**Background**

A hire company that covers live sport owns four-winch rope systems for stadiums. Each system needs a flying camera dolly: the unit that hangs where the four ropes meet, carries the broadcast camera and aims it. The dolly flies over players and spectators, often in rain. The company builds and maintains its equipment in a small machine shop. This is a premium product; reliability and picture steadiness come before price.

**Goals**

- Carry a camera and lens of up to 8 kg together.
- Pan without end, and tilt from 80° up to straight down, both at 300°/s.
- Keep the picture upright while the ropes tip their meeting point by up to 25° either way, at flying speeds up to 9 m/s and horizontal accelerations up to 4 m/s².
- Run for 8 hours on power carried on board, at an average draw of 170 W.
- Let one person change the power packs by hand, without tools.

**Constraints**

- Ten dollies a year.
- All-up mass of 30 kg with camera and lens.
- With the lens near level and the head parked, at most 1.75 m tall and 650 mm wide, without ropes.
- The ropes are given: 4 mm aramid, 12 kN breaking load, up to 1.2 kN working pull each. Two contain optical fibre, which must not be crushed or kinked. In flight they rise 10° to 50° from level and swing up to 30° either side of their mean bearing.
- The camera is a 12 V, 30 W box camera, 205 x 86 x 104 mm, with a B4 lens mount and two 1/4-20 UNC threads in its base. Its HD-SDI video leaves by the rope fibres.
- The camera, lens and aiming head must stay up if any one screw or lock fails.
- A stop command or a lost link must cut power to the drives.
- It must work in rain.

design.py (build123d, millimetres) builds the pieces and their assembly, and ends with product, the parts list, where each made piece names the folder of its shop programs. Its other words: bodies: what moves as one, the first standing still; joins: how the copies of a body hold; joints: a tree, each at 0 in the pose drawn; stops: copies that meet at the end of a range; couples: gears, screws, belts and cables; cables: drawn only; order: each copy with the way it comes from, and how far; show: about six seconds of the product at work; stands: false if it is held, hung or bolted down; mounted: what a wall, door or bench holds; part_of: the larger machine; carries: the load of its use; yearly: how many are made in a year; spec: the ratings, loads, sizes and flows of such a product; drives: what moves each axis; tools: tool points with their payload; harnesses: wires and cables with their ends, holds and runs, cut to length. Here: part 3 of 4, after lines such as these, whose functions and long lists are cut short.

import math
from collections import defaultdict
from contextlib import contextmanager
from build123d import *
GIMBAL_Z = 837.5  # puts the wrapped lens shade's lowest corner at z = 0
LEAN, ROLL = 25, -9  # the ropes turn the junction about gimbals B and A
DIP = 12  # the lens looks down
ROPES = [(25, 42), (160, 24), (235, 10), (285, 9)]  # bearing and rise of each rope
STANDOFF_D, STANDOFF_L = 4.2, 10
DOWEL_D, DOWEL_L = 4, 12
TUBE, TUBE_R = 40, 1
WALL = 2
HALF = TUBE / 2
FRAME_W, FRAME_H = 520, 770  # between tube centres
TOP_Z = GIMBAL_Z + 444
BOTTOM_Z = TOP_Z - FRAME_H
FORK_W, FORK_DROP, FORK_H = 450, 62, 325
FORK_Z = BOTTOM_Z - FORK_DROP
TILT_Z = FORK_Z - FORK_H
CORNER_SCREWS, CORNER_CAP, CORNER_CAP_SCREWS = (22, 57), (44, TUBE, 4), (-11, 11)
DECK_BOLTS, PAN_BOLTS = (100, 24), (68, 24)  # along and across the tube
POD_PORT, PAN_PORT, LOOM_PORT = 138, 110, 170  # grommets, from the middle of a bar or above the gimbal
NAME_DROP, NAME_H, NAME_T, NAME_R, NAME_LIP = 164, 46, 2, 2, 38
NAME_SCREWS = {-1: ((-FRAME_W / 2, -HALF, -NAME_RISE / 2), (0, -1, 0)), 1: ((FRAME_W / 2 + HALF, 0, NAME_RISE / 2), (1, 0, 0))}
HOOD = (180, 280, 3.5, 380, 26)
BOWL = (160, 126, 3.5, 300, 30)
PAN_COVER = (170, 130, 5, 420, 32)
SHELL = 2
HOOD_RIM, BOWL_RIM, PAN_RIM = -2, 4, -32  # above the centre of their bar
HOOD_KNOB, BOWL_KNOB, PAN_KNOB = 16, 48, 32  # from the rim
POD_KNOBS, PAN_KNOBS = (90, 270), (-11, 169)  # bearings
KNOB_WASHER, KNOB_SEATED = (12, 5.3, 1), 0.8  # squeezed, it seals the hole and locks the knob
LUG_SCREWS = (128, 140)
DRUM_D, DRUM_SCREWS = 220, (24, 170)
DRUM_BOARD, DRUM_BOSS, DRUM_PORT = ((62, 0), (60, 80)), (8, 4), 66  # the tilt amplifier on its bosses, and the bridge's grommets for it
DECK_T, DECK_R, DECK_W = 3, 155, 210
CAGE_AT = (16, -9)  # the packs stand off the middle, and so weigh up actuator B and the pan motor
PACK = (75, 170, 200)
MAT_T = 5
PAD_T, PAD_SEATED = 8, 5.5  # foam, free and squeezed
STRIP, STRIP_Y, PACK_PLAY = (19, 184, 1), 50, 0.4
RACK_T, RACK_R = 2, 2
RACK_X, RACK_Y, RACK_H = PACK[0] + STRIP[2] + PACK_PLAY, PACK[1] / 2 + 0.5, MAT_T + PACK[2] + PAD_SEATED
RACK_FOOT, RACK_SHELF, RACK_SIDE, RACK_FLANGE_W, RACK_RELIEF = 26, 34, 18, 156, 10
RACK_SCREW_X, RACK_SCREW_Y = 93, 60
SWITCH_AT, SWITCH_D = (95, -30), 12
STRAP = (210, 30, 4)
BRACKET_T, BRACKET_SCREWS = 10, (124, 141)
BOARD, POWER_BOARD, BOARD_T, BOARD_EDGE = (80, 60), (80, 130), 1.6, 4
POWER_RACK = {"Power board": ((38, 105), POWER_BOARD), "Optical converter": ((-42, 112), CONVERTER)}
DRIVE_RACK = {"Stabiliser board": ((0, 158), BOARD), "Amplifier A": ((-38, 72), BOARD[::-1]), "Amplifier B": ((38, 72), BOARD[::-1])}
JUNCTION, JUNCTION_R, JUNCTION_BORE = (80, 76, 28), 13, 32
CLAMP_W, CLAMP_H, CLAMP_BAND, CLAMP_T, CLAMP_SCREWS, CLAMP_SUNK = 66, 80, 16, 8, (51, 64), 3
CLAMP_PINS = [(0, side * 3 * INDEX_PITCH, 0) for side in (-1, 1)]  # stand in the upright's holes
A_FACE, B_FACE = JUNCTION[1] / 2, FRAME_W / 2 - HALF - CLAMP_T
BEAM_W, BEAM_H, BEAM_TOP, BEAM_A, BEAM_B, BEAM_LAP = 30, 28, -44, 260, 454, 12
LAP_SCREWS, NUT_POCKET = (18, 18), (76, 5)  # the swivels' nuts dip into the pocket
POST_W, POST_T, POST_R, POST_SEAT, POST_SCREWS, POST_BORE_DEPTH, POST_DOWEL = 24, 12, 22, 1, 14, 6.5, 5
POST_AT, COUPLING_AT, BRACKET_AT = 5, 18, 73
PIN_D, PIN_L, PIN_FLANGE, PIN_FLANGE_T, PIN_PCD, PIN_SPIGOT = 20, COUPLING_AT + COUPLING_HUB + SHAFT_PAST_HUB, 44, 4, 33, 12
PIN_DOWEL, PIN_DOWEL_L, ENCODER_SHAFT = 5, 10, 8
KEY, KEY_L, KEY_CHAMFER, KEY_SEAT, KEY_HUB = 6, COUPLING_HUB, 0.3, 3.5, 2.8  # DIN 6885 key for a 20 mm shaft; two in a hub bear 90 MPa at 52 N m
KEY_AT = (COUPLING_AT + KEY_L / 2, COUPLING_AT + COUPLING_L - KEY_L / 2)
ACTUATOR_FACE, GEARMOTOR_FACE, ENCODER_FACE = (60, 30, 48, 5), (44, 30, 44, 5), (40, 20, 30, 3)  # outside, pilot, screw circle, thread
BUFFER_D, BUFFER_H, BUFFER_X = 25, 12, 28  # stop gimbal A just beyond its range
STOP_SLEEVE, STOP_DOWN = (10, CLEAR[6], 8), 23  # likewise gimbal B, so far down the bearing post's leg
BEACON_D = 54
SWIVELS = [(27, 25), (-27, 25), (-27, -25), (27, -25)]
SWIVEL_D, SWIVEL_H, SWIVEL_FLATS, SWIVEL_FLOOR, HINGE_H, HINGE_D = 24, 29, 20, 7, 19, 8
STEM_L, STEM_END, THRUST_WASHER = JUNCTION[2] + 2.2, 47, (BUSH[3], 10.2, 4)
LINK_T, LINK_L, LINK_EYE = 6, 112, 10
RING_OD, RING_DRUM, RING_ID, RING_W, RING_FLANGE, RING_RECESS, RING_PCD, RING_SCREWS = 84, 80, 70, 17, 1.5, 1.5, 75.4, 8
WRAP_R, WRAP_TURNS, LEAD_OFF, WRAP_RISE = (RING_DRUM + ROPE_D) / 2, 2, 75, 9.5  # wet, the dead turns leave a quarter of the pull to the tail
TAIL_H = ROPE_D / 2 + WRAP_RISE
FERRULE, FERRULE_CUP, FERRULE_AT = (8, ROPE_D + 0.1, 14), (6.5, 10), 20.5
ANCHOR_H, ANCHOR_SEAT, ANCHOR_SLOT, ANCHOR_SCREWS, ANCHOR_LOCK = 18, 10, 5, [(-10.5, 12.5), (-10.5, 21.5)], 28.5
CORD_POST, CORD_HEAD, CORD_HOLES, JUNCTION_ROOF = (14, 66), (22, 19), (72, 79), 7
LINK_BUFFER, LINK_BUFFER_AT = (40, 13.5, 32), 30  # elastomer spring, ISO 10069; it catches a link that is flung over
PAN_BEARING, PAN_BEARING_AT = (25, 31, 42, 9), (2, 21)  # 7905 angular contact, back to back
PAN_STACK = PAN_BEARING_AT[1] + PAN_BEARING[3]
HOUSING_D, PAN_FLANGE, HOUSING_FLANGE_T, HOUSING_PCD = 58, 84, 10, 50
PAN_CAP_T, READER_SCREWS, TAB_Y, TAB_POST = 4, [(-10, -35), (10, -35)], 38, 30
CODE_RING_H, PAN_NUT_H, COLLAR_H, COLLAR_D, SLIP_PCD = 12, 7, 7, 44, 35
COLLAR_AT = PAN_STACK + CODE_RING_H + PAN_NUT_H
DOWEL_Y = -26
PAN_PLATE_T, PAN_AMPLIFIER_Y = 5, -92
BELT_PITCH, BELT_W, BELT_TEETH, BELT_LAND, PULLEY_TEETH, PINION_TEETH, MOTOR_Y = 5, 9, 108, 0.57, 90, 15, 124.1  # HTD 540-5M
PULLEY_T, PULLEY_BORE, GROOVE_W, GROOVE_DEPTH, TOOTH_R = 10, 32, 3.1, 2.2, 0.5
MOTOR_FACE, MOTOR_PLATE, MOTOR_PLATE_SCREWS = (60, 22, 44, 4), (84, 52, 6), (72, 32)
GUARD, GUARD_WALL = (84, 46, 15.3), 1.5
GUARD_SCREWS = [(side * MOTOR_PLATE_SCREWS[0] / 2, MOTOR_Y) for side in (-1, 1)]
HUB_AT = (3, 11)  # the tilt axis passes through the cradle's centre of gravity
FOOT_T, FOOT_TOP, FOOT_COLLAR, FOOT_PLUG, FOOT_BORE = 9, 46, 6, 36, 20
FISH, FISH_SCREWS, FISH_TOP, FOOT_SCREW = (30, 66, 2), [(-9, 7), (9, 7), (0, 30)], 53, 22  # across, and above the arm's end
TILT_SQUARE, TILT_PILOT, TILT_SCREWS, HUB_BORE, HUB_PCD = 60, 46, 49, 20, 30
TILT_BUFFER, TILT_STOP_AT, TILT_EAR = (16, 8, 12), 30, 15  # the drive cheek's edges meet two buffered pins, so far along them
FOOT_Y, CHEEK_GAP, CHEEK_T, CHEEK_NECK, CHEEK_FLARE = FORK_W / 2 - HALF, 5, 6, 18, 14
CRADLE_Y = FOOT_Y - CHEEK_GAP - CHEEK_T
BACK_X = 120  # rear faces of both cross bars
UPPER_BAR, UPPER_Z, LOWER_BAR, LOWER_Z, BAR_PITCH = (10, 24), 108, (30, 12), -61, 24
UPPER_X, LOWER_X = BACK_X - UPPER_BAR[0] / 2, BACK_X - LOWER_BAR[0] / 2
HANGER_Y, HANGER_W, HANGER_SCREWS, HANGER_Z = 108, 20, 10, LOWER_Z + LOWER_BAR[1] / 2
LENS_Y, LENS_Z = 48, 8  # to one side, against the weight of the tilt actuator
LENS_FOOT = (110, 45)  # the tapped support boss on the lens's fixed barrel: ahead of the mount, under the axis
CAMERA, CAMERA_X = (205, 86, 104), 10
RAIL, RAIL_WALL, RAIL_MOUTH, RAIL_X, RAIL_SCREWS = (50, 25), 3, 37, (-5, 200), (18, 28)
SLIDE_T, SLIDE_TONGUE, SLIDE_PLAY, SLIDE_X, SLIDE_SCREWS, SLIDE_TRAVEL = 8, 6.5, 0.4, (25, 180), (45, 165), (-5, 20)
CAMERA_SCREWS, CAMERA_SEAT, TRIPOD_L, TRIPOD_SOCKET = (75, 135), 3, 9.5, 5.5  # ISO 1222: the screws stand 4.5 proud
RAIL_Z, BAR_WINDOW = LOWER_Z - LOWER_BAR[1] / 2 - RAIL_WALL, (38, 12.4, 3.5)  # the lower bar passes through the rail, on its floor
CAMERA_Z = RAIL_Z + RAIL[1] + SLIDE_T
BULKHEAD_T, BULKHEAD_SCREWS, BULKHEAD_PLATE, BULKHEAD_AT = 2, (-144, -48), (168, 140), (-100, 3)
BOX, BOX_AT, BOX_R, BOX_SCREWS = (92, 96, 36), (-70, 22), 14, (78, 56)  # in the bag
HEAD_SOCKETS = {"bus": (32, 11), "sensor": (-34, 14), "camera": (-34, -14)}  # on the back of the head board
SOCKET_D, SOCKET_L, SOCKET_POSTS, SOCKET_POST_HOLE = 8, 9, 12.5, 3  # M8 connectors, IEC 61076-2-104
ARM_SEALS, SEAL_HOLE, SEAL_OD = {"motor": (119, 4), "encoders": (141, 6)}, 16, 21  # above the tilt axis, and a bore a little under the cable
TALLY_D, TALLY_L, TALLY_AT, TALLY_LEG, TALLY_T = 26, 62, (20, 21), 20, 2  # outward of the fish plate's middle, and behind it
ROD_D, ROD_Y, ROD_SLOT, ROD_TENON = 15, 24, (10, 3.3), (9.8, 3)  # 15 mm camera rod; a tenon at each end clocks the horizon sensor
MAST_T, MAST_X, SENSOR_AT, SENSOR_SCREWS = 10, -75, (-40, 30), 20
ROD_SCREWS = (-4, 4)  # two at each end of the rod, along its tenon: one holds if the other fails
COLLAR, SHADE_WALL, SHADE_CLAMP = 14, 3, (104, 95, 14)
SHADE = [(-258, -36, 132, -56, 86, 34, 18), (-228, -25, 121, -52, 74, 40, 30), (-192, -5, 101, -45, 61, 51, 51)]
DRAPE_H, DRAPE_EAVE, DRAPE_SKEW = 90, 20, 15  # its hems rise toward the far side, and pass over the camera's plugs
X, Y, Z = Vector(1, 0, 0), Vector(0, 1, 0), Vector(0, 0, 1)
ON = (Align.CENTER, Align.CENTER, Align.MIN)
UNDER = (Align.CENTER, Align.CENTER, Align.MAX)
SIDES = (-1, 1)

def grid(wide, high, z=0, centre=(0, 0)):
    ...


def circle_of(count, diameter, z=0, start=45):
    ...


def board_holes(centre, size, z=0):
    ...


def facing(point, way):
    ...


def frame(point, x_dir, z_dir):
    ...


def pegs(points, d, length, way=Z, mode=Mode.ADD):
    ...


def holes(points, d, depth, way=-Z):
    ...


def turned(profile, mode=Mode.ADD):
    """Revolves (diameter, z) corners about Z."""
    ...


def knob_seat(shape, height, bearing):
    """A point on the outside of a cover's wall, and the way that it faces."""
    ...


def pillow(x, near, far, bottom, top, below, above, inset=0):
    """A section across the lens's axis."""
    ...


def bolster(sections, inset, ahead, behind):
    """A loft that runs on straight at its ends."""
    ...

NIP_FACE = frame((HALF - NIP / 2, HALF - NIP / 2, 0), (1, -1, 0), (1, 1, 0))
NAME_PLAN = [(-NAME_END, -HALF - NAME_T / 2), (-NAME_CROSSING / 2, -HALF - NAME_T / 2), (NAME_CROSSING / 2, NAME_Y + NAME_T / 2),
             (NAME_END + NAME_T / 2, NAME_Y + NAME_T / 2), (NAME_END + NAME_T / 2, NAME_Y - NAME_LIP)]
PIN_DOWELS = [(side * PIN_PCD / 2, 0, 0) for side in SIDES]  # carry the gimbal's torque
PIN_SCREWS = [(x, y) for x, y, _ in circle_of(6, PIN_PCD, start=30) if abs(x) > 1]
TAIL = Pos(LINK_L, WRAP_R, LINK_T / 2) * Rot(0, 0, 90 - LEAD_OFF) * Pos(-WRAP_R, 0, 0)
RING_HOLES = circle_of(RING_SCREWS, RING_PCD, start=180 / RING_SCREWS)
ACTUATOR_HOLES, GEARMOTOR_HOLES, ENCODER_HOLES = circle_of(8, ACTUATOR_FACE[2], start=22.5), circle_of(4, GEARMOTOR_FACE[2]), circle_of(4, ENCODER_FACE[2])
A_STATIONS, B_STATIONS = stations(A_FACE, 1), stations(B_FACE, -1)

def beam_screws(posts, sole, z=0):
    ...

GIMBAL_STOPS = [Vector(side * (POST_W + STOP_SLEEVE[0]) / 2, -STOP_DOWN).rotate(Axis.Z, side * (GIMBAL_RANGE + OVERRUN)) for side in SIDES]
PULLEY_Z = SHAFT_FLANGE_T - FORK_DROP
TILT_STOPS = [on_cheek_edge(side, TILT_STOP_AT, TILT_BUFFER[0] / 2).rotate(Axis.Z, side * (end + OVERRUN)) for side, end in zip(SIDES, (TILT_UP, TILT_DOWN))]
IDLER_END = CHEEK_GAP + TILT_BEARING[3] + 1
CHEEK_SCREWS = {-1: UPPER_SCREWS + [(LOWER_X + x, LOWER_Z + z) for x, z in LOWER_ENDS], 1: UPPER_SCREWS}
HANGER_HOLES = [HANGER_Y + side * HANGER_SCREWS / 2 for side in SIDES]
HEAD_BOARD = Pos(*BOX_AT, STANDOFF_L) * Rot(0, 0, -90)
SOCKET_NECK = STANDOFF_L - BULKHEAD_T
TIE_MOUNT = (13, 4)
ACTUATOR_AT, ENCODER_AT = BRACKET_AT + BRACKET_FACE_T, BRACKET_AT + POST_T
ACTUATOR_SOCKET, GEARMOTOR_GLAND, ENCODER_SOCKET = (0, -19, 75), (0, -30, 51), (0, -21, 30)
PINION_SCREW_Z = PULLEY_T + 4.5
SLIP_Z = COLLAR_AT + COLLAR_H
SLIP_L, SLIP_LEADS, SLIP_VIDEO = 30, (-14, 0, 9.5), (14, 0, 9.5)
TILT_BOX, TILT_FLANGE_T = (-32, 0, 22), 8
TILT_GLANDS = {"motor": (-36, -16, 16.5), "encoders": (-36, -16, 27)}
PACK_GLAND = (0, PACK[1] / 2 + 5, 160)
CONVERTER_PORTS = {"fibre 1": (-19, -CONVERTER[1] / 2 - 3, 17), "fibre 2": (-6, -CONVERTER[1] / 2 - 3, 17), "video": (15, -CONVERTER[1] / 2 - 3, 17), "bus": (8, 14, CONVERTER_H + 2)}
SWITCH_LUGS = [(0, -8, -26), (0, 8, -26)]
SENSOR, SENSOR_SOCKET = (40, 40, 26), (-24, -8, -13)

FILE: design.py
def make_horizon_sensor():
    with BuildPart() as sensor:
        Box(*SENSOR, align=UNDER)
        chamfer(sensor.edges().filter_by(Axis.Z), 3)
        pegs(grid(29, 29, -SENSOR[2]), 5, 1.5, -Z)  # the lid's screws
        pegs([SENSOR_SOCKET], 8, 6, X)
        holes([(side * SENSOR_SCREWS / 2, 0, 0) for side in SIDES], 3, 8)
    return sensor.part


# ======== Bought: camera and lens
CAMERA_BACK = CAMERA_X + CAMERA[0]
CAMERA_PORTS = {"video": (CAMERA_BACK + 3, LENS_Y + 28, -18), "supply": (CAMERA_BACK + 3, LENS_Y + 10, -23)}
LENS_PORT = (CAMERA_X - 3, LENS_Y - 34, -27)
LENS_GLAND, LENS_BOSS = (-29, -50, 90), (-LENS_FOOT[1], 0, LENS_FOOT[0])


def make_camera():
    long, wide, high = CAMERA
    with BuildPart() as camera:
        with Locations((CAMERA_X + long / 2, LENS_Y, CAMERA_Z)):
            Box(*CAMERA, align=ON)
        fillet(camera.edges(), 7)
        with Locations(*[(x, LENS_Y + side * wide / 2, LENS_Z + 22) for x in range(40, 110, 9) for side in SIDES]):
            Box(4, 3, 40, mode=Mode.SUBTRACT)  # vents
        pegs([(CAMERA_X, LENS_Y, LENS_Z)], 72, 10, -X)  # B4 bayonet ring, flange 48 mm from the sensor
        pegs(CAMERA_PORTS.values(), 13, 4, -X)
        pegs([LENS_PORT], 12, 8, X)
        holes([(x, LENS_Y, CAMERA_Z) for x in CAMERA_SCREWS], 6.35, TRIPOD_SOCKET, Z)
    return camera.part


def make_zoom_lens():
    """Along Z from the bayonet, with X upward."""
    with BuildPart() as lens:
        turned([(0, 0), (60, 0), (60, 10), (76, 12), (76, 40), (68, 42), (68, 50), (74, 50), (74, 64), (70, 64), (70, 72), (82, 74), (82, 104), (78, 104),
                (78, 116), (92, 120), (92, 166), (88, 166), (88, 174), (95, 178), (95, 228), (92, 228), (92, 225), (89, 225), (89, 222), (86, 222), (86, 220), (0, 220)])
        holes(circle_of(24, 83, 78), 3, 22, Z)  # ribs of the zoom ring
        holes(circle_of(24, 93, 126), 3, 34, Z)  # ribs of the focus ring
        with BuildSketch(Plane.XY.offset(22)):  # servo unit for zoom, focus and iris
            with Locations((6, -54)):
                RectangleRounded(64, 48, 14)
        extrude(amount=122)
        pegs([LENS_GLAND], 9, 16)
        pegs([LENS_BOSS], 11, 9, X)
        holes([LENS_BOSS], 5, 11, X)
    return lens.part


def make_front_glass():
    with BuildPart() as glass:
        with BuildSketch(Plane.XZ):
            with BuildLine():
                rim = Polyline((0, 9), (0, 0), (42, 0), (42, 1))
                RadiusArc(rim @ 1, rim @ 0, -115)
            make_face()
        revolve(axis=Axis.Z)
    return glass.part


def make_lens_shade():
    """Flares from its clamp on the lens's front barrel."""
    outside, bore, long = SHADE_CLAMP
    back = [(SHADE[-1][0], LENS_Y, LENS_Z)]
    with BuildPart() as shade:
        add(bolster(SHADE, 0, COLLAR, 0))
        add(bolster(SHADE, SHADE_WALL, 2 * COLLAR, COLLAR), mode=Mode.SUBTRACT)
        extrude(pillow(*SHADE[-1]), amount=SHADE_WALL, dir=X)
        pegs(back, outside, long, X)
        holes(back, bore, long, X)
    return shade.part


# ======== Where each copy goes, in the order of assembly
PLACES, BODIES, JOINS, ORDER, SCREWS, MOUNTS, SEALS = defaultdict(list), defaultdict(list), [], [[]], {}, {}, {}
SCREW_STANDARDS = {"Cap": "ISO4762", "Button": "ISO7380", "Countersunk": "ISO10642", "Set": "ISO4026"}


def at(place, *point):
    return [round(v, 3) for v in (place * Pos(*point)).position]


def toward(place, way):
    return [round(v, 6) for v in (place * Pos(Vector(way).normalized())).position - place.position]


def listed(body, piece, place):
    PLACES[piece].append(place)
    BODIES[body].append(f"{piece}-{len(PLACES[piece])}")
    return BODIES[body][-1]


def put(body, piece, places, way=Z, travel=40, join=None, **how):
    """Copies that come in together from that way, as the piece sees it; join: the copy that they are joined to, and how."""
    places = places if isinstance(places, list) else [places]
    names = [listed(body, piece, place) for place in places]
    ORDER[-1].append({"put": names, **(how or {"from": toward(places[0], way), "travel": travel})})
    JOINS.extend([name, *join] for name in names if join)
    return names[0]


def put_unit(fixed, moving, place, way=Z, travel=40):
    """The fixed and the moving part of a bought unit, each as (body, piece)."""
    names = [listed(*part, place) for part in (fixed, moving)]
    ORDER[-1].append({"put": names, "from": toward(place, way), "travel": travel})
    return names


def fit(body, piece, place, points, out=Z, travel=15, **how):
    return put(body, piece, [place * facing(p, out) for p in points], travel=travel, **how)


def screw(body, kind, d, length, place, points, out=Z, **how):
    # The dolly flies over people: every screw goes in with thread locker
    piece = f"{kind} screw M{d}x{length}"
    SCREWS[piece] = {"bought": f"{SCREW_STANDARDS[kind]} M{d}x{length}", "material": "stainless steel 304", "finish": "stainless steel"}
    return fit(body, piece, place, points, out, length + 3, **how)


@contextmanager
def aside(name, way, travel):
    ORDER.append([])
    yield
    steps = ORDER.pop()
    ORDER[-1] += [{"group": name, "steps": steps}, {"put": ["@" + name], "from": list(way), "travel": travel}]


def tie_mount(name, on, place, point, along, out):
    place = place * frame(point, along, out)
    MOUNTS[name] = put("frame", "Tie mount", place, travel=10, join=(on, "glue")), place


def put_knob(place, point, out):
    fit("frame", "Knob washer", place, [point], out)
    fit("frame", "Thumb screw", place, [point + out * KNOB_SEATED], out)


def standoffs(body, plate, back, boards):
    fit(body, "Standoff", back, [p for board in boards for p in board_holes(*board)], join=(plate, "press"))


def mount_board(body, piece, back, centre, size, turn=0):
    put(body, piece, back * Pos(*centre, STANDOFF_L) * Rot(0, 0, turn), travel=20)
    screw(body, "Button", 3, 8, back, board_holes(centre, size, STANDOFF_L + BOARD_T))


def corner_screws(body, tube, span, ends=SIDES):
    for face in SIDES:
        screw(body, "Button", 5, 8, tube, [(end * (span / 2 - x), 0, face * HALF) for end in ends for x in CORNER_SCREWS], Z * face)


def keyed_bar(body, piece, place, span, key="Corner key"):
    put(body, piece, place)
    for turn in (0, 180):
        put(body, key, place * Rot(0, turn, 0) * Pos(span / 2, 0, 0), X, 80)
    corner_screws(body, place, span)


GIMBAL = Pos(0, 0, GIMBAL_Z) * Rot(LEAN, 0, 0)
JUNCTION_PLACE = GIMBAL * Rot(0, ROLL, 0)
CORD_PLACE = JUNCTION_PLACE * Pos(0, 0, JUNCTION[2] / 2)
POD = Pos(0, 0, TOP_Z + HALF + DECK_T)
CAGE = POD * Pos(*CAGE_AT)
PAN = Pos(0, 0, BOTTOM_Z + HALF)
BAND = Pos(0, 0, TOP_Z - NAME_DROP)
FORK = Pos(0, 0, TILT_Z)
CRADLE = FORK * Rot(0, -DIP, 0) * Pos(-HUB_AT[0], 0, -HUB_AT[1])
POWER_WALL, DRIVE_WALL = (CAGE * frame((side * RACK_X, 0, 0), Y * side, X * side) for side in (1, -1))
BULKHEAD = CRADLE * frame((BACK_X, 0, 0), Y, X)
HEAD_BOX = BULKHEAD * Pos(*BOX_AT, BULKHEAD_T)
UPRIGHTS = {side: frame((side * FRAME_W / 2, 0, BOTTOM_Z + FRAME_H / 2), Z, Y * side) for side in SIDES}
ARMS = {side: frame((0, side * FORK_W / 2, FORK_Z - FORK_H / 2), Z, X * -side) for side in SIDES}
FEET = {side: frame((0, side * FOOT_Y, TILT_Z), X * -side, Y * side) for side in SIDES}
A_ENDS = {side: GIMBAL * frame((0, side * A_FACE, 0), X * -side, Y * side) for side in SIDES}
B_ENDS = {side: GIMBAL * frame((side * B_FACE, 0, 0), Y * -side, X * -side) for side in SIDES}
BEAMS = GIMBAL * Pos(0, 0, BEAM_TOP - BEAM_H)
BEACON = BEAMS * frame((0, 0, 0), (-1, 1, 0), -Z)
MOTOR = PAN * Pos(0, MOTOR_Y, MOTOR_PLATE[2] - TUBE)
MAST = CRADLE * frame((MAST_X, ROD_Y, UPPER_Z), Y, X)
FISH_PLATES = {(arm, side): FEET[arm] * frame((side * HALF, FOOT_TOP, HALF), Z * -side, X * side) for arm in SIDES for side in SIDES}
LAMP_BRACKET = FISH_PLATES[-1, 1] * Pos(0, 0, FISH[2])
TALLY = LAMP_BRACKET * frame((-TALLY_AT[0], -FOOT_COLLAR, TALLY_AT[1]), (1, 0, -2), -Y)
LENS = CRADLE * frame((0, LENS_Y, LENS_Z), Z, -X)


def rope_frames(seat, bearing, rise):
    """Where a swivel and its link stand when they follow their rope."""
    rope = X.rotate(Axis.Y, -rise).rotate(Axis.Z, bearing).rotate(Axis.X, -LEAN).rotate(Axis.Y, -ROLL)
    swivel = JUNCTION_PLACE * frame((*seat, JUNCTION[2] / 2 + 1), (rope.X, rope.Y, 0), Z)
    return swivel, swivel * Pos(0, 0, HINGE_H) * Rot(90, 0, math.degrees(math.asin(rope.Z)))


SWIVEL_PLACES, LINKS = zip(*(rope_frames(seat, *rope) for seat, rope in zip(SWIVELS, ROPES)))


# Coupling, bracket, unit, where its flange lies, and its screws' places, size and length
AXIS_ENDS = {"gimbal A drive": ("Oldham coupling", "Gearmotor bracket", "Gimbal gearmotor", ACTUATOR_AT, GEARMOTOR_HOLES, GEARMOTOR_FACE[3], 12),
             "gimbal B drive": ("Jaw coupling", "Drive bracket", "Gimbal actuator", ACTUATOR_AT, ACTUATOR_HOLES, ACTUATOR_FACE[3], 12)}
ENCODER_END = ("Bellows coupling", "Encoder bracket", "Gimbal encoder", ENCODER_AT, ENCODER_HOLES, ENCODER_FACE[3], 16)

def assemble_axis_end(name, carrier, block, place, turn, driven, outlet=0):
    """Pin on its block, bearing post, coupling, and the actuator or the encoder on its bracket; outlet turns its socket away from the beam."""
    turning, key_floor = place * Rot(0, 0, turn), PIN_D / 2 - KEY_SEAT
    keys = [[turning * frame((0, side * key_floor, z), Z, Y * side) for side in (SIDES if driven else (1,))] for z in KEY_AT]
    fit(carrier, "Gimbal dowel", turning * Pos(0, 0, PIN_FLANGE_T - PIN_DOWEL_L), PIN_DOWELS, join=(block, "press"))
    put(carrier, "Gimbal pin", turning)
    screw(carrier, "Countersunk", 4, 10, turning * Pos(0, 0, PIN_FLANGE_T), PIN_SCREWS)
    with aside(name + " post", toward(place, Z), 40):
        housing = put("cross", "Bearing post", place * Pos(0, 0, POST_AT))
        outer, _ = put_unit(("cross", "Gimbal bearing outer"), (carrier, "Gimbal bearing inner"), place * Pos(0, 0, POST_AT), -Z)
    JOINS.append([outer, housing, "press"])
    for key in keys[0]:
        put(carrier, "Parallel key", key, travel=10)
    joint, bracket, unit, unit_at, screws, size, length = AXIS_ENDS[name] if driven else ENCODER_END
    put(carrier, joint, turning * Pos(0, 0, COUPLING_AT), travel=25)
    with aside(name + " unit", toward(place, Z), 30):
        put("cross", bracket, place * Pos(0, 0, BRACKET_AT))
        parts = [listed("cross", unit, place * Pos(0, 0, unit_at) * Rot(0, 0, outlet)), listed(carrier, unit + " shaft", turning * Pos(0, 0, unit_at))]
        ORDER[-1].append({"put": parts, "from": toward(place, Z), "travel": 40})
        screw("cross", "Cap", size, length, place * Pos(0, 0, BRACKET_AT + size), screws, -Z)
        for key in keys[1] if driven else []:
            put(carrier, "Parallel key", key, travel=10)
    screw(carrier, "Set", 4, 6, turning, [(0, key_floor + KEY + 6, z) for z in (KEY_AT if driven else KEY_AT[:1])], Y)
    if not driven:
        screw(carrier, "Set", 4, 12, turning, [(0, ENCODER_SHAFT / 2 - 0.5 + 12, KEY_AT[1])], Y)


def assemble_rope_link(n, swivel, link):
    body = f"link {n}"
    with aside(f"rope link {n}", toward(swivel, Z), 60):
        plate = put(body, "Rope link", link)
        put(body, "Hinge bush", link * Pos(0, 0, -LINK_T / 2), join=(plate, "press"))
        ring = put(body, "Rope ring", link * Pos(LINK_L, WRAP_R, LINK_T / 2 - RING_RECESS))
        screw(body, "Button", 3, 10, link * Pos(LINK_L, WRAP_R, -LINK_T / 2), RING_HOLES, -Z)
        put(body, "Rope anchor", link * TAIL)
        screw(body, "Cap", 4, 16, link * TAIL * Pos(0, 0, ANCHOR_SEAT), ANCHOR_SCREWS)
        ferrule = fit(body, "Rope ferrule", link * TAIL, [(0, FERRULE_AT, TAIL_H)], Y)
        JOINS.append([put(body, "Rope end", link, join=(ring, "linked"), in_place="wound"), ferrule, "glue"])
        screw(body, "Set", 4, 6, link * TAIL, [(-FERRULE[0] / 2 - 6, ANCHOR_LOCK, TAIL_H)], -X)
        put(f"swivel {n}", "Swivel", swivel, -Z)
        fit(f"swivel {n}", "Hinge screw", swivel, [(0, -SWIVEL_FLATS / 2, HINGE_H)], -Y, 35)
        fit(f"swivel {n}", "Lock nut M6", swivel, [(0, SWIVEL_FLATS / 2, HINGE_H)], Y)
    fit(f"swivel {n}", "Thrust washer", swivel, [(0, 0, -STEM_L)], -Z, 20)
    fit(f"swivel {n}", "Lock nut M10", swivel, [(0, 0, -STEM_L - THRUST_WASHER[2])], -Z, 20)


def post_screws(place, posts, sole, _):
    for size, points in beam_screws(posts, sole, POST_BORE_DEPTH).items():
        screw("cross", "Cap", size, 35, place, points, -Z)


def dowelled_beam(piece, place, posts, sole, _):
    name = put("cross", piece, place)
    fit("cross", "Dowel", place, [(x, 0, BEAM_H - POST_SEAT + POST_DOWEL - DOWEL_L) for x in (*posts, sole)], join=(name, "press"))


def assemble_gimbal():
    put("junction", "Junction", JUNCTION_PLACE)
    with aside("cord post", toward(JUNCTION_PLACE, Z), 20):
        put("junction", "Cord post", CORD_PLACE)
        put("junction", "Link buffer", CORD_PLACE * Pos(0, 0, LINK_BUFFER_AT), -Z, 70, join=("Cord post-1", "press"))
    screw("junction", "Cap", 6, 16, CORD_PLACE, [(0, 0, -JUNCTION_ROOF)], -Z)
    for side in SIDES:
        fit("junction", "Swivel bush", JUNCTION_PLACE, [(x, y, side * JUNCTION[2] / 2) for x, y in SWIVELS], Z * side, join=("Junction-1", "press"))
        assemble_axis_end("gimbal A drive" if side < 0 else "gimbal A encoder", "junction", "Junction-1", A_ENDS[side], side * ROLL, side < 0)
    for n, places in enumerate(zip(SWIVEL_PLACES, LINKS), 1):
        assemble_rope_link(n, *places)
    with aside("gimbal cross", toward(GIMBAL, -Z), 160):
        dowelled_beam("Short beam", BEAMS * Rot(0, 0, 90), *A_STATIONS)
        dowelled_beam("Long beam", BEAMS, *B_STATIONS)
        screw("cross", "Button", 6, 25, BEAMS, grid(*LAP_SCREWS, BEAM_H))
        fit("cross", "Rubber buffer", BEAMS, [(side * BUFFER_X, 0, BEAM_H - POST_SEAT) for side in SIDES])
        put("cross", "Beacon", BEACON)
        for side, name in zip(SIDES, ("gimbal B drive", "gimbal B encoder")):
            with aside(name, toward(GIMBAL, Z), 40):
                clamp = B_ENDS[side] * Rot(0, 0, side * LEAN)
                block = put("frame", "Pivot clamp", clamp)
                fit("frame", "Stop sleeve", clamp, GIMBAL_STOPS)
                screw("frame", "Cap", 6, 16, clamp * Pos(0, 0, STOP_SLEEVE[2]), GIMBAL_STOPS)
                assemble_axis_end(name, "frame", block, B_ENDS[side], side * LEAN, side < 0, -90 * side)
        post_screws(BEAMS, *B_STATIONS)
    post_screws(BEAMS * Rot(0, 0, 90), *A_STATIONS)


def assemble_pan_unit():
    plate, cap = PAN * Pos(0, 0, -TUBE - PAN_PLATE_T), PAN * Pos(0, 0, PAN_STACK + PAN_CAP_T)
    amplifier = ((0, PAN_AMPLIFIER_Y), BOARD)
    fit("frame", "Crush sleeve", PAN, grid(*PAN_BOLTS, WALL - TUBE), travel=45)
    fit("frame", "Grommet", PAN, [(PAN_PORT, 0, 0)])
    tie_mount("bottom bar", "Bottom bar-1", PAN, (-70, 0, 0), -Y, Z)
    for turn in (0, 180):
        lug, (point, out) = Pos(0, 0, BOTTOM_Z + PAN_RIM) * Rot(0, 0, turn), knob_seat(PAN_COVER, PAN_KNOB, PAN_KNOBS[0])
        fit("frame", "Rivet nut", lug, [(x, -HALF, PAN_KNOB) for x in LUG_SCREWS], -Y, join=("Bottom bar-1", "crimp"))
        name = put("frame", "Cover lug", lug, -Y)
        fit("frame", "Insert M5", lug, [point - out * (SHELL + 0.1)], out, join=(name, "press"))
        screw("frame", "Button", 4, 16, lug, [(x, -HALF - 5, PAN_KNOB) for x in LUG_SCREWS], -Y)
    put("frame", "Pan housing", PAN)
    put("frame", "Pan plate", plate, -Z)
    standoffs("frame", "Pan plate-1", plate, [amplifier])
    screw("frame", "Countersunk", 5, 55, plate, grid(*PAN_BOLTS), -Z)
    for z in PAN_BEARING_AT:
        outer, _ = put_unit(("frame", "Pan bearing outer"), ("fork", "Pan bearing inner"), PAN * Pos(0, 0, z))
        JOINS.append([outer, "Pan housing-1", "press"])
        if z == PAN_BEARING_AT[0]:
            put("frame", "Bearing spacer", PAN * Pos(0, 0, z + PAN_BEARING[3]))
    put("frame", "Bearing cap", PAN * Pos(0, 0, PAN_STACK))
    screw("frame", "Button", 3, 10, cap, circle_of(4, HOUSING_PCD))
    with aside("pan shaft", -Z, 130):
        put("fork", "Pan shaft", PAN)
        put("fork", "Dowel", PAN * Pos(0, DOWEL_Y, -FORK_DROP - WALL), join=("Pan shaft-1", "press"))
        put("fork", "Pan pulley", PAN * Pos(0, 0, PULLEY_Z), travel=130)
    put("fork", "Code ring", PAN * Pos(0, 0, PAN_STACK))
    put("fork", "Shaft nut", PAN * Pos(0, 0, PAN_STACK + CODE_RING_H))
    put("fork", "Safety collar", PAN * Pos(0, 0, COLLAR_AT))
    put("frame", "Code reader", cap, -Y)
    screw("frame", "Button", 3, 12, cap, [(x, y, 8) for x, y in READER_SCREWS])
    put("frame", "Torque post", cap * Pos(0, TAB_Y, 0))
    with aside("pan drive", Z, 60):
        put("frame", "Motor plate", MOTOR * Pos(0, 0, -MOTOR_PLATE[2]))
        put_unit(("frame", "Pan motor"), ("pan rotor", "Pan motor shaft"), MOTOR)
        screw("frame", "Countersunk", 4, 12, MOTOR, circle_of(4, MOTOR_FACE[2], -MOTOR_PLATE[2]), -Z)
        pinion = PAN * Pos(0, MOTOR_Y, PULLEY_Z)
        put("pan rotor", "Pan pinion", pinion, -Z)
        screw("pan rotor", "Set", 4, 6, pinion, [(9.5, 0, PINION_SCREW_Z)], X)
    put("frame", "Pan belt", PAN * Pos(0, 0, PULLEY_Z + PULLEY_T / 2), in_place="wound")  # endless: looped over both pulleys from below with the motor slid in
    screw("frame", "Button", 4, 10, MOTOR, grid(*MOTOR_PLATE_SCREWS))
    put("frame", "Belt guard", plate, -Z)
    screw("frame", "Countersunk", 4, 20, plate, [(x, y, -GUARD[2]) for x, y in GUARD_SCREWS], -Z)
    mount_board("frame", "Servo amplifier", plate, *amplifier)


def assemble_frame():
    for side, piece in zip(SIDES, ("Left upright", "Right upright")):
        put("frame", piece, UPRIGHTS[side], Y)
        cap = frame((side * (FRAME_W / 2 + HALF + CLAMP_T), 0, GIMBAL_Z), Y, X * side)
        with aside(f"cap of the {piece.lower()}", X * side, 40):
            name = put("frame", "Clamp cap", cap, join=(piece + "-1", "clamp"))
            fit("frame", "Dowel", cap, CLAMP_PINS, -Z, join=(name, "press"))
        screw("frame", "Cap", 5, 35, cap, grid(*CLAMP_SCREWS, -CLAMP_SUNK))
    fit("frame", "Grommet", Pos(-FRAME_W / 2, HALF, GIMBAL_Z), [(0, 0, LOOM_PORT)], Y)
    with aside("pan unit", -Z, 120):
        keyed_bar("frame", "Bottom bar", frame((0, 0, BOTTOM_Z), -X, -Y), FRAME_W)
        assemble_pan_unit()
    with aside("top bar", Z, 100):
        keyed_bar("frame", "Top bar", frame((0, 0, TOP_Z), X, -Y), FRAME_W, "Top key")
        fit("frame", "Crush sleeve", POD, grid(*DECK_BOLTS, WALL - TUBE - DECK_T), travel=45)
        fit("frame", "Grommet", POD, [(side * POD_PORT, 0, -DECK_T) for side in SIDES])
        tie_mount("top bar", "Top bar-1", Pos(0, 0, TOP_Z), (168, -HALF, -10), Z, -Y)
    for tube in UPRIGHTS.values():
        corner_screws("frame", tube, FRAME_H)
    for key in PLACES["Top key"]:
        put("frame", "Corner cap", key * NIP_FACE, travel=10)
        screw("frame", "Button", 5, 8, key * NIP_FACE, [(x, 0, CORNER_CAP[2]) for x in CORNER_CAP_SCREWS])


def assemble_pod():
    with aside("deck", Z, 100):
        put("frame", "Pod deck", POD)
        fit("frame", "Clinch nut M5", POD, grid(*DECK_BOLTS), join=("Pod deck-1", "press"))
        fit("frame", "Clinch nut M4", CAGE, grid(2 * RACK_SCREW_X, 2 * RACK_SCREW_Y, -DECK_T), -Z, join=("Pod deck-1", "press"))
        put("frame", "Battery mat", POD, join=("Pod deck-1", "glue"))
        for side, piece, wall, boards in ((1, "Power rack", POWER_WALL, POWER_RACK), (-1, "Drive rack", DRIVE_WALL, DRIVE_RACK)):
            put("frame", "Pod bracket", frame((0, 0, TOP_Z), Y * side, X * side), -Y)
            screw("frame", "Button", 4, 10, POD, [(0, side * y, 0) for y in BRACKET_SCREWS])
            name = put("frame", piece, CAGE * frame((0, 0, 0), X * side, Z))
            standoffs("frame", name, wall, boards.values())
            put("frame", "Slide strip", [wall * Pos(s * STRIP_Y, MAT_T + PACK[2] / 2) for s in SIDES], -Z, join=(name, "glue"))
            tie_mount(piece.lower(), name, CAGE, (side * (RACK_X - RACK_SIDE / 2), RACK_Y + RACK_T, 100), -X, Y)
            fit("frame", "Clinch nut M5", CAGE, [(side * RACK_SCREW_X, 0, RACK_H - RACK_T)], -Z, join=(name, "press"))
        screw("frame", "Button", 4, 8, CAGE, grid(2 * RACK_SCREW_X, 2 * RACK_SCREW_Y, RACK_T))
    screw("frame", "Cap", 5, 45, POD, grid(*DECK_BOLTS, -TUBE - DECK_T), -Z)
    for piece in POWER_RACK:
        mount_board("frame", piece, POWER_WALL, *POWER_RACK[piece])
    mount_board("frame", "Stabiliser board", DRIVE_WALL, *DRIVE_RACK["Stabiliser board"])
    for name in ("Amplifier A", "Amplifier B"):
        mount_board("frame", "Servo amplifier", DRIVE_WALL, *DRIVE_RACK[name], 90)
    put("frame", "Main switch", CAGE * Pos(*SWITCH_AT, RACK_H - RACK_T), path=[[0, 0, -26], [50, 0, 0]])
    put("frame", "Switch nut", CAGE * Pos(*SWITCH_AT, RACK_H))
    for side in (1, -1):
        put("frame", "Battery pack", CAGE * Pos(side * PACK[0] / 2, 0, MAT_T), travel=220)
    with aside("battery strap", Z, 30):
        put("frame", "Battery strap", CAGE * Pos(0, 0, RACK_H))
        put("frame", "Strap pad", CAGE * Pos(0, 0, RACK_H - PAD_T), -Z, join=("Battery strap-1", "glue"))
    for side in SIDES:
        put_knob(CAGE, Vector(side * RACK_SCREW_X, 0, RACK_H + STRAP[2]), Z)


def assemble_cradle():
    rail = CRADLE * Pos(0, LENS_Y, RAIL_Z)
    put("cradle", "Lower bar", CRADLE * Pos(LOWER_X, 0, LOWER_Z))
    put("cradle", "Camera rail", rail, Y, 110)
    screw("cradle", "Button", 4, 12, rail, grid(*RAIL_SCREWS, 0, (LOWER_X, 0)), -Z)
    put("cradle", "Hanger", CRADLE * Pos(UPPER_X, 0, HANGER_Z))
    screw("cradle", "Button", 4, 20, CRADLE, [(UPPER_X, y, HANGER_Z - LOWER_BAR[1]) for y in HANGER_HOLES], -Z)
    put("cradle", "Upper bar", CRADLE * Pos(UPPER_X, 0, UPPER_Z))
    screw("cradle", "Button", 4, 35, CRADLE, [(UPPER_X, y, UPPER_Z + UPPER_BAR[1] / 2) for y in HANGER_HOLES])
    for side, piece in zip(SIDES, ("Drive cheek", "Idler cheek")):
        put("cradle", piece, CRADLE * frame((0, side * (CRADLE_Y + CHEEK_T / 2), 0), X, -Y), Z * -side)
        screw("cradle", "Button", 5, 16, CRADLE, [(x, side * (CRADLE_Y + CHEEK_T), z) for x, z in CHEEK_SCREWS[side]], Y * side)
    hubs = {side: FEET[side] * Pos(0, 0, -CHEEK_GAP) * Rot(0, 0, -side * DIP) for side in SIDES}
    put("cradle", "Idler pin", hubs[1])
    with aside("tilt idler", Y, 30):
        put("fork", "Idler foot", FEET[1])
        outer, _ = put_unit(("fork", "Tilt bearing outer"), ("cradle", "Tilt bearing inner"), FEET[1], -Z)
    JOINS.append([outer, "Idler foot-1", "press"])
    put("cradle", "Loom bush", hubs[1] * Pos(0, 0, IDLER_END), join=("Idler pin-1", "press"))
    with aside("tilt drive", -Y, 30):
        seat = FEET[-1] * Pos(0, 0, FOOT_T)
        put("fork", "Drive foot", FEET[-1])
        fit("fork", "Tilt buffer", FEET[-1], TILT_STOPS, -Z)
        fit("fork", "Stop screw", FEET[-1] * Pos(0, 0, -TILT_BUFFER[2]), TILT_STOPS, -Z, 25)
        ORDER[-1].append({"put": [listed("fork", "Tilt actuator", seat), listed("cradle", "Tilt actuator output", seat * Rot(0, 0, DIP))], "from": list(-Y), "travel": 30})
        screw("fork", "Cap", 4, 16, seat, grid(TILT_SCREWS, TILT_SCREWS, TILT_FLANGE_T))
    for hub in hubs.values():
        screw("cradle", "Button", 4, 10, hub, circle_of(4, HUB_PCD, -CHEEK_T), -Z)
    put("cradle", "Bulkhead", BULKHEAD)
    screw("cradle", "Button", 4, 10, BULKHEAD, [(y, z, BULKHEAD_T) for y in BULKHEAD_SCREWS for z in (LOWER_Z, UPPER_Z)])
    standoffs("cradle", "Bulkhead-1", BULKHEAD, [(BOX_AT, BOARD[::-1])])
    sockets = [BULKHEAD * HEAD_BOARD * frame(point, X, -Z) for point in HEAD_SOCKETS.values()]
    with aside("head board", toward(CRADLE, X), 30):
        put("cradle", "Head board", BULKHEAD * HEAD_BOARD)
        put("cradle", "Panel socket", sockets, travel=10, join=("Head board-1", "solder"))
    screw("cradle", "Button", 3, 8, BULKHEAD * HEAD_BOARD, board_holes((0, 0), BOARD, BOARD_T))
    put("cradle", "Socket nut", [place * Pos(0, 0, STANDOFF_L) for place in sockets], travel=15)
    with aside("head box", toward(HEAD_BOX, Z), 100):
        put("cradle", "Head box", HEAD_BOX)
        fit("cradle", "Insert M4", HEAD_BOX, grid(*BOX_SCREWS), -Z, join=("Head box-1", "press"))
        put("cradle", "Box gasket", HEAD_BOX, -Z, join=("Head box-1", "glue"))
    screw("cradle", "Button", 4, 8, HEAD_BOX, grid(*BOX_SCREWS, -BULKHEAD_T), -Z)
    put("cradle", "Lens rod", CRADLE * frame((BACK_X - UPPER_BAR[0] + ROD_TENON[1], ROD_Y, UPPER_Z), Z, -X))
    screw("cradle", "Cap", 3, 16, BULKHEAD, [(ROD_Y, UPPER_Z + z, 0) for z in ROD_SCREWS])
    put("cradle", "Sensor mast", MAST, -Z)
    screw("cradle", "Cap", 3, 16, MAST, [(0, y, 0) for y in ROD_SCREWS], -Z)
    put("cradle", "Horizon sensor", MAST * Pos(*SENSOR_AT, 0), -Z)
    screw("cradle", "Cap", 3, 16, MAST * Pos(*SENSOR_AT, MAST_T), [(side * SENSOR_SCREWS / 2, 0, 0) for side in SIDES])


def assemble_head():
    under = Pos(0, 0, FORK_Z - HALF)
    with aside("fork", -Z, 60):
        keyed_bar("fork", "Fork bridge", frame((0, 0, FORK_Z), Y, X), FORK_W)
        fit("fork", "Crush sleeve", under, grid(*PAN_BOLTS[::-1], WALL), travel=45)
        fit("fork", "Grommet", under, [(HALF, side * DRUM_PORT, HALF) for side in SIDES], X)
        for arm, piece in zip(ARMS.values(), ("Drive arm", "Fork arm")):
            name = put("fork", piece, arm, -X, 80)
            corner_screws("fork", arm, FORK_H, (1,))
            for side in SIDES:
                fit("fork", "Rivet nut", arm, [(FOOT_TOP + FISH_TOP - FORK_H / 2, 0, side * HALF)], Z * side, join=(name, "crimp"))
        for cable, (height, bore) in ARM_SEALS.items():
            SEALS[cable] = put("fork", f"Cable seal {bore}", FORK * facing((HALF, -FORK_W / 2, height), -X), -Z, 12)
    screw("fork", "Cap", 5, 55, under, grid(*PAN_BOLTS[::-1]), -Z)
    fit("fork", "Rivet nut", under, grid(*DRUM_SCREWS), -Z, join=("Fork bridge-1", "crimp"))
    with aside("cradle", -Z, 200):
        assemble_cradle()
    for (arm, side), plate in FISH_PLATES.items():
        put("fork", "Fish plate", plate, travel=10)
        screw("fork", "Button", 4, 10, plate * Pos(0, 0, FISH[2]), FISH_SCREWS[2:] if (arm, side) == (-1, 1) else FISH_SCREWS)
        screw("fork", "Button", 4, 12, plate, [(0, FISH_TOP, FISH[2])])
        screw("fork", "Button", 4, 8, FEET[arm], [(0, FOOT_TOP + FOOT_SCREW, HALF + side * HALF)], Z * side)
    put("fork", "Lamp bracket", LAMP_BRACKET, travel=10)
    screw("fork", "Button", 4, 12, LAMP_BRACKET * Pos(0, 0, TALLY_T), FISH_SCREWS[:2])
    put("fork", "Tally lamp", TALLY, travel=15)
    fit("fork", "Nut M6", TALLY, [(0, 0, -TALLY_T)], -Z)
    assemble_camera()
    with aside("drum", -Z, 60):
        put("fork", "Fork drum", under)
        fit("fork", "Insert M3", under, board_holes(*DRUM_BOARD, DRUM_BOSS[1]), join=("Fork drum-1", "press"))
        put("fork", "Servo amplifier", under * Pos(*DRUM_BOARD[0], DRUM_BOSS[1]) * Rot(0, 0, 90))
        screw("fork", "Button", 3, 6, under, board_holes(*DRUM_BOARD, DRUM_BOSS[1] + BOARD_T))
    screw("fork", "Button", 4, 12, under, grid(*DRUM_SCREWS, -SHELL), -Z)


def tapes(cloth, on, places):
    """The loop half of each tape is sewn to the cloth, and its hook half is stuck on what the cloth covers."""
    for place in places:
        JOINS.append([put("cradle", "Hook and loop tape", place, -Z, 5, join=(cloth, "sew")), on, "glue"])


def assemble_camera():
    """Camera and lens are dressed on the bench, and slide into the rail from the front."""
    slide, ahead = CRADLE * Pos(0, LENS_Y, CAMERA_Z - SLIDE_T), toward(CRADLE, -X)
    fit("cradle", "Slide spacer", slide, [(x, 0, RAIL_WALL - RAIL[1]) for x in SLIDE_SCREWS], travel=25)
    with aside("camera", ahead, 330):
        put("cradle", "Camera slide", slide)
        put("cradle", "Camera", CRADLE)
        fit("cradle", "Camera screw", slide, [(x, 0, CAMERA_SEAT) for x in CAMERA_SCREWS], -Z, 20)
        with aside("lens", ahead, 140):
            put("cradle", "Zoom lens", LENS)
            put("cradle", "Front glass", LENS * Pos(0, 0, 220))
        screw("cradle", "Cap", 5, 12, slide, [(-LENS_FOOT[0], 0, CAMERA_SEAT)], -Z)
        with aside("lens sleeve", ahead, 120):
            tapes(put("cradle", "Lens sleeve", CRADLE), "Lens shade-1", [CRADLE * frame((SHADE[0][0] - COLLAR / 2, LENS_Y + side * 32, SHADE[0][4]), Y, Z) for side in SIDES])
        put("cradle", "Lens shade", CRADLE, -X, 110)
        with aside("camera jacket", toward(CRADLE, Z), 100):
            tapes(put("cradle", "Camera jacket", CRADLE), "Camera-1", [CRADLE * frame((x, LENS_Y, CAMERA_Z + CAMERA[2]), Y, Z) for x in (110, 200)])
    screw("cradle", "Cap", 5, 30, slide, [(x, 0, -RAIL[1]) for x in SLIDE_SCREWS], -Z)


def assemble_slip_ring():
    """Plugged to the fork's loom above the shaft, then lowered into it with its torque tab over the post; gives one of its screws."""
    put_unit(("frame", "Slip ring stator"), ("fork", "Slip ring rotor"), PAN * Pos(0, 0, SLIP_Z), travel=60)
    return screw("fork", "Button", 3, 8, PAN, circle_of(3, SLIP_PCD, SLIP_Z + 2, 30), path=[[0, 0, 40], [0, 200, 0]])


def put_cover(piece, shape, place, knob, bearings, path):
    put("frame", piece, place, path=path)
    for bearing in bearings:
        put_knob(place, *knob_seat(shape, knob, bearing))


def assemble_name_board():
    for (point, out), tube in zip(NAME_SCREWS.values(), ("Left upright-1", "Right upright-1")):
        fit("frame", "Rivet nut", BAND, [point], out, join=(tube, "crimp"))
    start, end = map(Vector, NAME_PLAN[1:3])
    along = (end - start).normalized()
    back = BAND * frame((start + end) / 2, along, Z) * Pos(0, NAME_T / 2, 0)
    put("frame", "Name board", BAND, path=[[TUBE + 2, 0, 0], [0, 2 * TUBE, 0]])
    tie_mount("band left", "Name board-1", back, (-160, 0, -18), X, Y)
    tie_mount("band middle", "Name board-1", back, (-45, 0, -12), X, Y)
    tie_mount("band right", "Name board-1", back, (70, 0, 5), (3, 0, 1), Y)
    for point, out in NAME_SCREWS.values():
        fit("frame", "Flat thumb screw", BAND, [Vector(point) + Vector(out) * NAME_T], out)


def assemble_covers():
    put_cover("Pan cover", PAN_COVER, Pos(0, 0, BOTTOM_Z + PAN_RIM), PAN_KNOB, PAN_KNOBS, [[0, 0, 100], [0, 100, 0], [0, 0, 28], [0, 300, 0]])
    put_cover("Bowl", BOWL, Pos(0, 0, TOP_Z + BOWL_RIM) * Rot(180, 0, 0), BOWL_KNOB, POD_KNOBS, [[0, 0, -65], [0, -400, 0]])
    assemble_name_board()
    put_cover("Hood", HOOD, Pos(0, 0, TOP_Z + HOOD_RIM), HOOD_KNOB, POD_KNOBS, [[0, 0, 300]])
    with aside("head bag", toward(HEAD_BOX, Z), 100):
        tapes(put("cradle", "Head bag", HEAD_BOX), "Head box-1", [HEAD_BOX * frame((0, side * BOX[1] / 2, COLLAR / 2 + 1), X, Y * side) for side in SIDES])
    with aside("rain cover", toward(HEAD_BOX, Z), 140):
        panels = [put("cradle", piece, CRADLE * Rot(DRAPE_SKEW, 0, 0), -Y) for piece in ("Rain cover", "Rain cover wing")]
        JOINS.append([*panels, "sew"])
        for panel, along in zip(panels, ((-40, 60), (-128,))):
            tapes(panel, "Upper bar-1", [CRADLE * frame((UPPER_X, y, UPPER_Z + UPPER_BAR[1] / 2), Y, Z) for y in along])


assemble_gimbal()
assemble_frame()
assemble_pod()
assemble_head()
SLIP_RING_FIXED = assemble_slip_ring()
assemble_covers()


# ======== Wiring
FEED_WIRE, DRIVE_WIRE, PHASE_WIRE, PACK_WIRE, LAMP_WIRE = "AWG18 silicone", "AWG20 silicone", "AWG22 silicone", "AWG16 silicone", "AWG24 silicone"
M8_PINS = (1, 3, 2, 4)  # supply, 0 V and the data pair on a four-pole M8 sensor plug, IEC 60947-5-2
LINK_UNIT = PLACES["Optical converter"][0]


def plug(board, ref, **more):
    return {"board": board, "ref": ref, **more}


def outlet(copy, by, place, point, out, **more):
    return {"on": copy, "by": by, "at": at(place, *point), "out": toward(place, out), **more}


def tie(copy, place, point, along):
    return {"tie": copy, "at": at(place, *point), "along": toward(place, along)}


def breakout(place, point, along, body="frame"):
    return {"body": body, "at": at(place, *point), "along": list(along)}


def on_mount(name, bundle):
    copy, place = MOUNTS[name]
    return tie(copy, place, (0, 0, TIE_MOUNT[1] + bundle / 2), X)


def led(place, *points):
    return [at(place, *point) for point in points]


def braided(*via):
    return {"via": list(via), "cover": "braid"}


def round_corner(corner, come, go):
    """Through the cable way of a corner key."""
    return [list(Vector(corner) + go * ahead - come * behind) for behind, ahead in ((60, -3), (25, -3), (4, 4), (-3, 25), (-3, 60))]


def screened(start, end, cores, d=3, far=None):
    """far: the cores' pins at the far end, where they are not those at the start."""
    colours = ("brown", "blue", "white", "green")[-len(cores):]
    far = far or [pin for _, pin, _ in cores]
    return {"kind": f"{len(cores)}x0.08 screened robot cable", "d": d, "from": start, "to": end,
            "cores": [[net, str(pin), str(far_pin), colour, amps] for (net, pin, amps), far_pin, colour in zip(cores, far, colours)]}


def serial(start, end, pair, supply="+5V", amps=0.1, far=None):
    return screened(start, end, [(supply, 1, amps), ("GND", 2, amps), (pair + "_A", 3, 0.02), (pair + "_B", 4, 0.02)], far=far)


def phases(start, end, skip=4):
    return [[net, f"{start}.{pin}", f"{end}.{pin + skip}", f"{PHASE_WIRE} {colour}", 3] for pin, (net, colour) in enumerate(zip("UVW", ("red", "black", "white")), 1)]


def lamp_wires(start, end, net):
    return [[name, f"{start}.{pin}", f"{end}.{pin}", f"{LAMP_WIRE} {colour}", 0.05] for pin, name, colour in ((1, "VAUX", "red"), (2, net, "black"))]


def bus(start, end, drive="VDRV", video=None, load=3):
    """Both rails and the CAN pair; video: the ends of a coax that runs with them; load: the rated amps of the drives behind it."""
    back, size = (load + 2) / 2, FEED_WIRE if load > 5 else DRIVE_WIRE
    rails = [(drive, 1, "red", load), ("VAUX", 2, "orange", 2), ("GND", 4, "black", back), ("GND", 5, "black", back)]
    coax = [{"kind": "coax", "d": 1.8, "from": video[0], "to": video[1]}] if video else []
    return {"wires": [[net, f"{start}.{pin}", f"{end}.{pin}", f"{size} {colour}", amps] for net, pin, colour, amps in rails],
            "cables": [screened(start, end, [("CANH", 3, 0.05), ("CANL", 6, 0.05)], 2.4), *coax]}


def sealed(cable):
    return {"by": SEALS[cable], "at": at(FORK, HALF, -FORK_W / 2, ARM_SEALS[cable][0]), "along": list(X)}


def head_socket(name, way):
    """On an angled plug, in front of the bulkhead."""
    n = list(HEAD_SOCKETS).index(name)
    return outlet(f"Panel socket-{n + 1}", "M8 4", PLACES["Panel socket"][n], (0, 0, SOCKET_NECK + SOCKET_L), Z, exit=toward(CRADLE, way), keyed="by a label")


def bus_link(name, after, start, end, length, points, drive="VDRV"):
    return {"name": name, "after": after, "ends": {"a": plug(*start, keyed="either socket will do"), "b": plug(*end, keyed="either socket will do")},
            "runs": [braided("a", length, *points, "b")], **bus("a", "b", drive)}


def pack_lead(n, length, points):
    return {"name": f"Pack lead {n}", "after": "Battery pack-2",
            "ends": {"pack": outlet(f"Battery pack-{n}", "lead", PLACES["Battery pack"][n - 1], PACK_GLAND, Y), "board": plug("Power board-1", f"J{n}", keyed="either socket will do")},
            "runs": [{"via": ["pack", length, *led(CAGE, *points), "board"], "dressed": True}],  # clear of the hood
            "wires": [[f"PACK{n}", "board.2", "pack.2", PACK_WIRE + " red", 7], ["GND", "board.1", "pack.1", PACK_WIRE + " black", 7]]}

def gimbal_unit(piece, n, way):
    """On an angled plug, so that the unit is changed with the loom left in the frame."""
    by, socket = {"Gimbal actuator": ("push-pull", ACTUATOR_SOCKET), "Gimbal encoder": ("M8 4", ENCODER_SOCKET)}[piece]
    return outlet(f"{piece}-{n}", by, PLACES[piece][n - 1], socket, -Y, exit=toward(GIMBAL, way), keyed="by the length of its branch")


def drive_corner(aside):
    """Three leads lie side by side in the drive arm's corner key."""
    return round_corner((-aside, -FORK_W / 2, FORK_Z), -Y, -Z) + led(FORK, (-aside, -FORK_W / 2, 225))


def tilt_lead(name, cable, plugs, aside, in_arm, inside, outside, loop):
    """From the tilt actuator in a loop to its seal in the arm, and through arm and bridge to the amplifier; inside and outside are its lengths there."""
    ends = {end: plug("Servo amplifier-4", ref, **CRIMPED) for end, (ref, *_) in plugs.items()}
    via = ["drum", inside, *led(BRIDGE, (8 - aside / 2, aside - 72, 0), (-aside, -95, 0)), *drive_corner(aside), *led(FORK, *in_arm), "seal", outside, *led(FORK, *loop), cable]
    return {"name": name, "after": "@camera", "ends": {cable: outlet("Tilt actuator-1", "lead", PLACES["Tilt actuator"][0], TILT_GLANDS[cable], -Y), **ends},
            "holds": {"drum": breakout(BRIDGE, (HALF + 6, aside - DRUM_PORT, 0), -X, "fork"), "seal": sealed(cable)},
            "runs": [*[[end, length, *led(BRIDGE, *points), "drum"] for end, (_, length, points) in plugs.items()], {"via": via, "cover": "grey sleeve"}]}


CRIMPED = {"fitted_in_place": True}
MARKED = {"keyed": "by the length of its branch", **CRIMPED}
BRIDGE = Pos(0, 0, FORK_Z)
RING_BUS = bus("ring", "in", video=("ring", "camera"))
HARNESSES = [
    pack_lead(1, 134, [(40, 108, 165), (79, 110, 163), (112, 102, 158), (125, 88, 155), (127, 69, 153)]),
    pack_lead(2, 224, [(-34, 115, 162), (10, 130, 148), (80, 118, 138), (112, 103, 134), (125, 86, 133), (125, 69, 133)]),
    {"name": "Switch lead", "after": "Switch nut-1",
     "ends": {"board": plug("Power board-1", "J3"), **{f"lug{n}": outlet("Main switch-1", "spade 4.8", PLACES["Main switch"][0], lug, -Z) for n, lug in enumerate(SWITCH_LUGS, 1)}},
     "holds": {"fork": breakout(CAGE, (118, -2, 153), -Y)},
     "runs": [["board", 30, *led(CAGE, (116, 14, 155)), "fork"], ["fork", 59, *led(CAGE, (103, -30, 151)), "lug1"], ["fork", 45, *led(CAGE, (104, -19, 154)), "lug2"]],
     "wires": [["JOINED", "board.1", "lug1.1", PACK_WIRE + " red", 13], ["MAIN", "board.2", "lug2.1", PACK_WIRE + " red", 13]]},
    {"name": "Converter lead", "after": "Switch nut-1",
     "ends": {"board": plug("Power board-1", "J6"), "unit": outlet("Optical converter-1", "JST XH 6", LINK_UNIT, CONVERTER_PORTS["bus"], Z, row=list(Y))},
     "runs": [{"via": ["board", 95, *led(CAGE, (125, 3, 119), (140, -15, 122), (130, -33, 126)), "unit"], "cover": "twisted"}],
     "wires": [[net, f"board.{pin}", f"unit.{pin}", f"{PHASE_WIRE} {colour}", 0.3] for pin, (net, colour) in
               enumerate((("VAUX", "orange"), ("GND", "black"), ("CANH", "white"), ("CANL", "green"), ("VAUX", "orange"), ("STOP", "yellow")), 1)]},
    {"name": "Pod bus", "after": "Switch nut-1",
     "ends": {"a": plug("Power board-1", "J4", keyed="either socket will do", amps=6.5), "b": plug("Servo amplifier-2", "J1", keyed="either socket will do", amps=6.5)},  # contacts for AWG18
     "holds": {"front": on_mount("power rack", 6), "back": on_mount("drive rack", 6)},
     "runs": [braided("a", 110, *led(CAGE, (122, 80, 97), (105, 98, 99)), "front", 138, "back", 110, *led(CAGE, (-105, 92, 102), (-125, 64, 104)), "b")], **bus("a", "b", "VDRV_POD>VDRV", load=6)},
    bus_link("Amplifier link", "Switch nut-1", ("Servo amplifier-2", "J2"), ("Servo amplifier-3", "J1"), 90, led(CAGE, (-130, 0, 104))),
    bus_link("Stabiliser link", "Switch nut-1", ("Servo amplifier-3", "J2"), ("Stabiliser board-1", "J2"), 90, led(CAGE, (-130, -40, 131))),
    {"name": "Gimbal loom", "after": "Switch nut-1",
     "ends": {**{axis + name: plug(board, ref, keyed="by the colour of its sleeve", **CRIMPED) for axis, board in (("a_", "Servo amplifier-2"), ("b_", "Servo amplifier-3")) for name, ref in (("phases", "J3"), ("rotor", "J4"), ("axis", "J5"))},
              "lamp": plug("Servo amplifier-2", "J6", **CRIMPED), "beacon": outlet("Beacon-1", "lead", BEACON, (BEACON_D / 2 + 3, 0, 4), X),
              "a_drive": outlet("Gimbal gearmotor-1", "lead", PLACES["Gimbal gearmotor"][0], GEARMOTOR_GLAND, -Z), "a_encoder": gimbal_unit("Gimbal encoder", 1, -X),
              "b_drive": gimbal_unit("Gimbal actuator", 1, -Z), "b_encoder": gimbal_unit("Gimbal encoder", 2, -Z)},
     "holds": {"pod": breakout(POD, (-POD_PORT, 0, 8), -Z), "upright": tie("Left upright-1", Pos(-FRAME_W / 2, HALF, GIMBAL_Z), (0, 6, 80), -Z),
               "beam": tie("Long beam-1", GIMBAL, (-138, 21, -56), X), "middle": tie("Long beam-1", GIMBAL, (-80, 20, -58), X), "right": tie("Long beam-1", GIMBAL, (50, 17, -58), X),
               "near": tie("Short beam-1", GIMBAL, (-18, -78, -58), -Y), "far": tie("Short beam-1", GIMBAL, (-17, 80, -58), Y)},
     "runs": [*[{"via": [end, length, *led(CAGE, (-124, y, 36)), "pod"], "cover": "red sleeve" if end[0] == "a" else "blue sleeve"} for end, length, y in
                (("a_phases", 70, 20), ("a_rotor", 85, 30), ("a_axis", 92, 41), ("b_phases", 92, -38), ("b_rotor", 95, -27), ("b_axis", 88, -16))],
              ["lamp", 100, *led(CAGE, (-124, 50, 38)), "pod"],
              braided("pod", 533, *led(POD, (-146, 0, -22)), *round_corner((-FRAME_W / 2, 0, TOP_Z), -X, -Z),
                      *led(Pos(-FRAME_W / 2, 0, GIMBAL_Z + LOOM_PORT), (0, -4, 40), (0, 6, 10), (0, 19, 0), (0, 34, -16), (0, 32, -50)), "upright"),
              braided("upright", 225, *led(Pos(0, 0, GIMBAL_Z), (-256, 48, 35), (-235, 66, -15), (-190, 55, -45)), "beam", 61, "middle"),
              braided("beam", 110, *led(GIMBAL, (-105, 33, -54), (-80, 44, -38)), "b_drive"),
              braided("middle", 152, *led(GIMBAL, (-54, 23, -72), (-44, 0, -83), (-36, -30, -74), (-21, -60, -60)), "near", 104, *led(GIMBAL, (-20, -122, -48)), "a_drive"),
              ["middle", 105, *led(GIMBAL, (-33, 35, -58)), "far", 113, *led(GIMBAL, (-32, 116, -56), (-40, 142, -50)), "a_encoder"],
              ["middle", 149, *led(GIMBAL, (-40, 32, -70), (0, 36, -78), (27, 26, -69)), "right", 115, *led(GIMBAL, (88, 28, -55), (112, 42, -38)), "b_encoder"],
              ["middle", 72, *led(GIMBAL, (-52, 30, -70), (-34, 31, -77)), "beacon"]],
     "wires": phases("a_phases", "a_drive") + phases("b_phases", "b_drive") + lamp_wires("lamp", "beacon", "LAMP"),
     "cables": [serial(axis + start, axis + end, pair, far=far) for axis in ("a_", "b_") for start, end, pair, far in (("rotor", "drive", "MOT", None), ("axis", "encoder", "AXIS", M8_PINS))]},
    {"name": "Trunk", "after": "Switch nut-1",
     "ends": {"a": plug("Power board-1", "J5", **MARKED), "b": plug("Servo amplifier-1", "J1", **MARKED),
              "converter": outlet("Optical converter-1", "BNC", LINK_UNIT, CONVERTER_PORTS["video"], -Y, **CRIMPED), "ring": outlet("Slip ring stator-1", "SMA", PAN * Pos(0, 0, SLIP_Z), SLIP_VIDEO, X, after=SLIP_RING_FIXED)},
     "holds": {"pod": breakout(POD, (POD_PORT, 0, 4), -Z), "pan": breakout(PAN, (PAN_PORT, 0, 8), Z)},
     "runs": [["a", 75, *led(CAGE, (121, 8, 50)), "pod"], ["converter", 68, *led(CAGE, (113, -9, 26)), "pod"],
              braided("pod", 1040, *led(POD, (146, 0, -22)), *round_corner((FRAME_W / 2, 0, TOP_Z), X, -Z), *round_corner((FRAME_W / 2, 0, BOTTOM_Z), -Z, -X), *led(PAN, (120, 0, -20)), "pan"),
              ["pan", 148, *led(PAN, (95, -30, 32), (50, -70, 22)), "b"], ["pan", 120, *led(PAN, (98, 0, 44), (60, 0, 62)), "ring"]],
     **bus("a", "b", "VDRV_HEAD>VDRV", ("converter", "ring"), 4.3)},
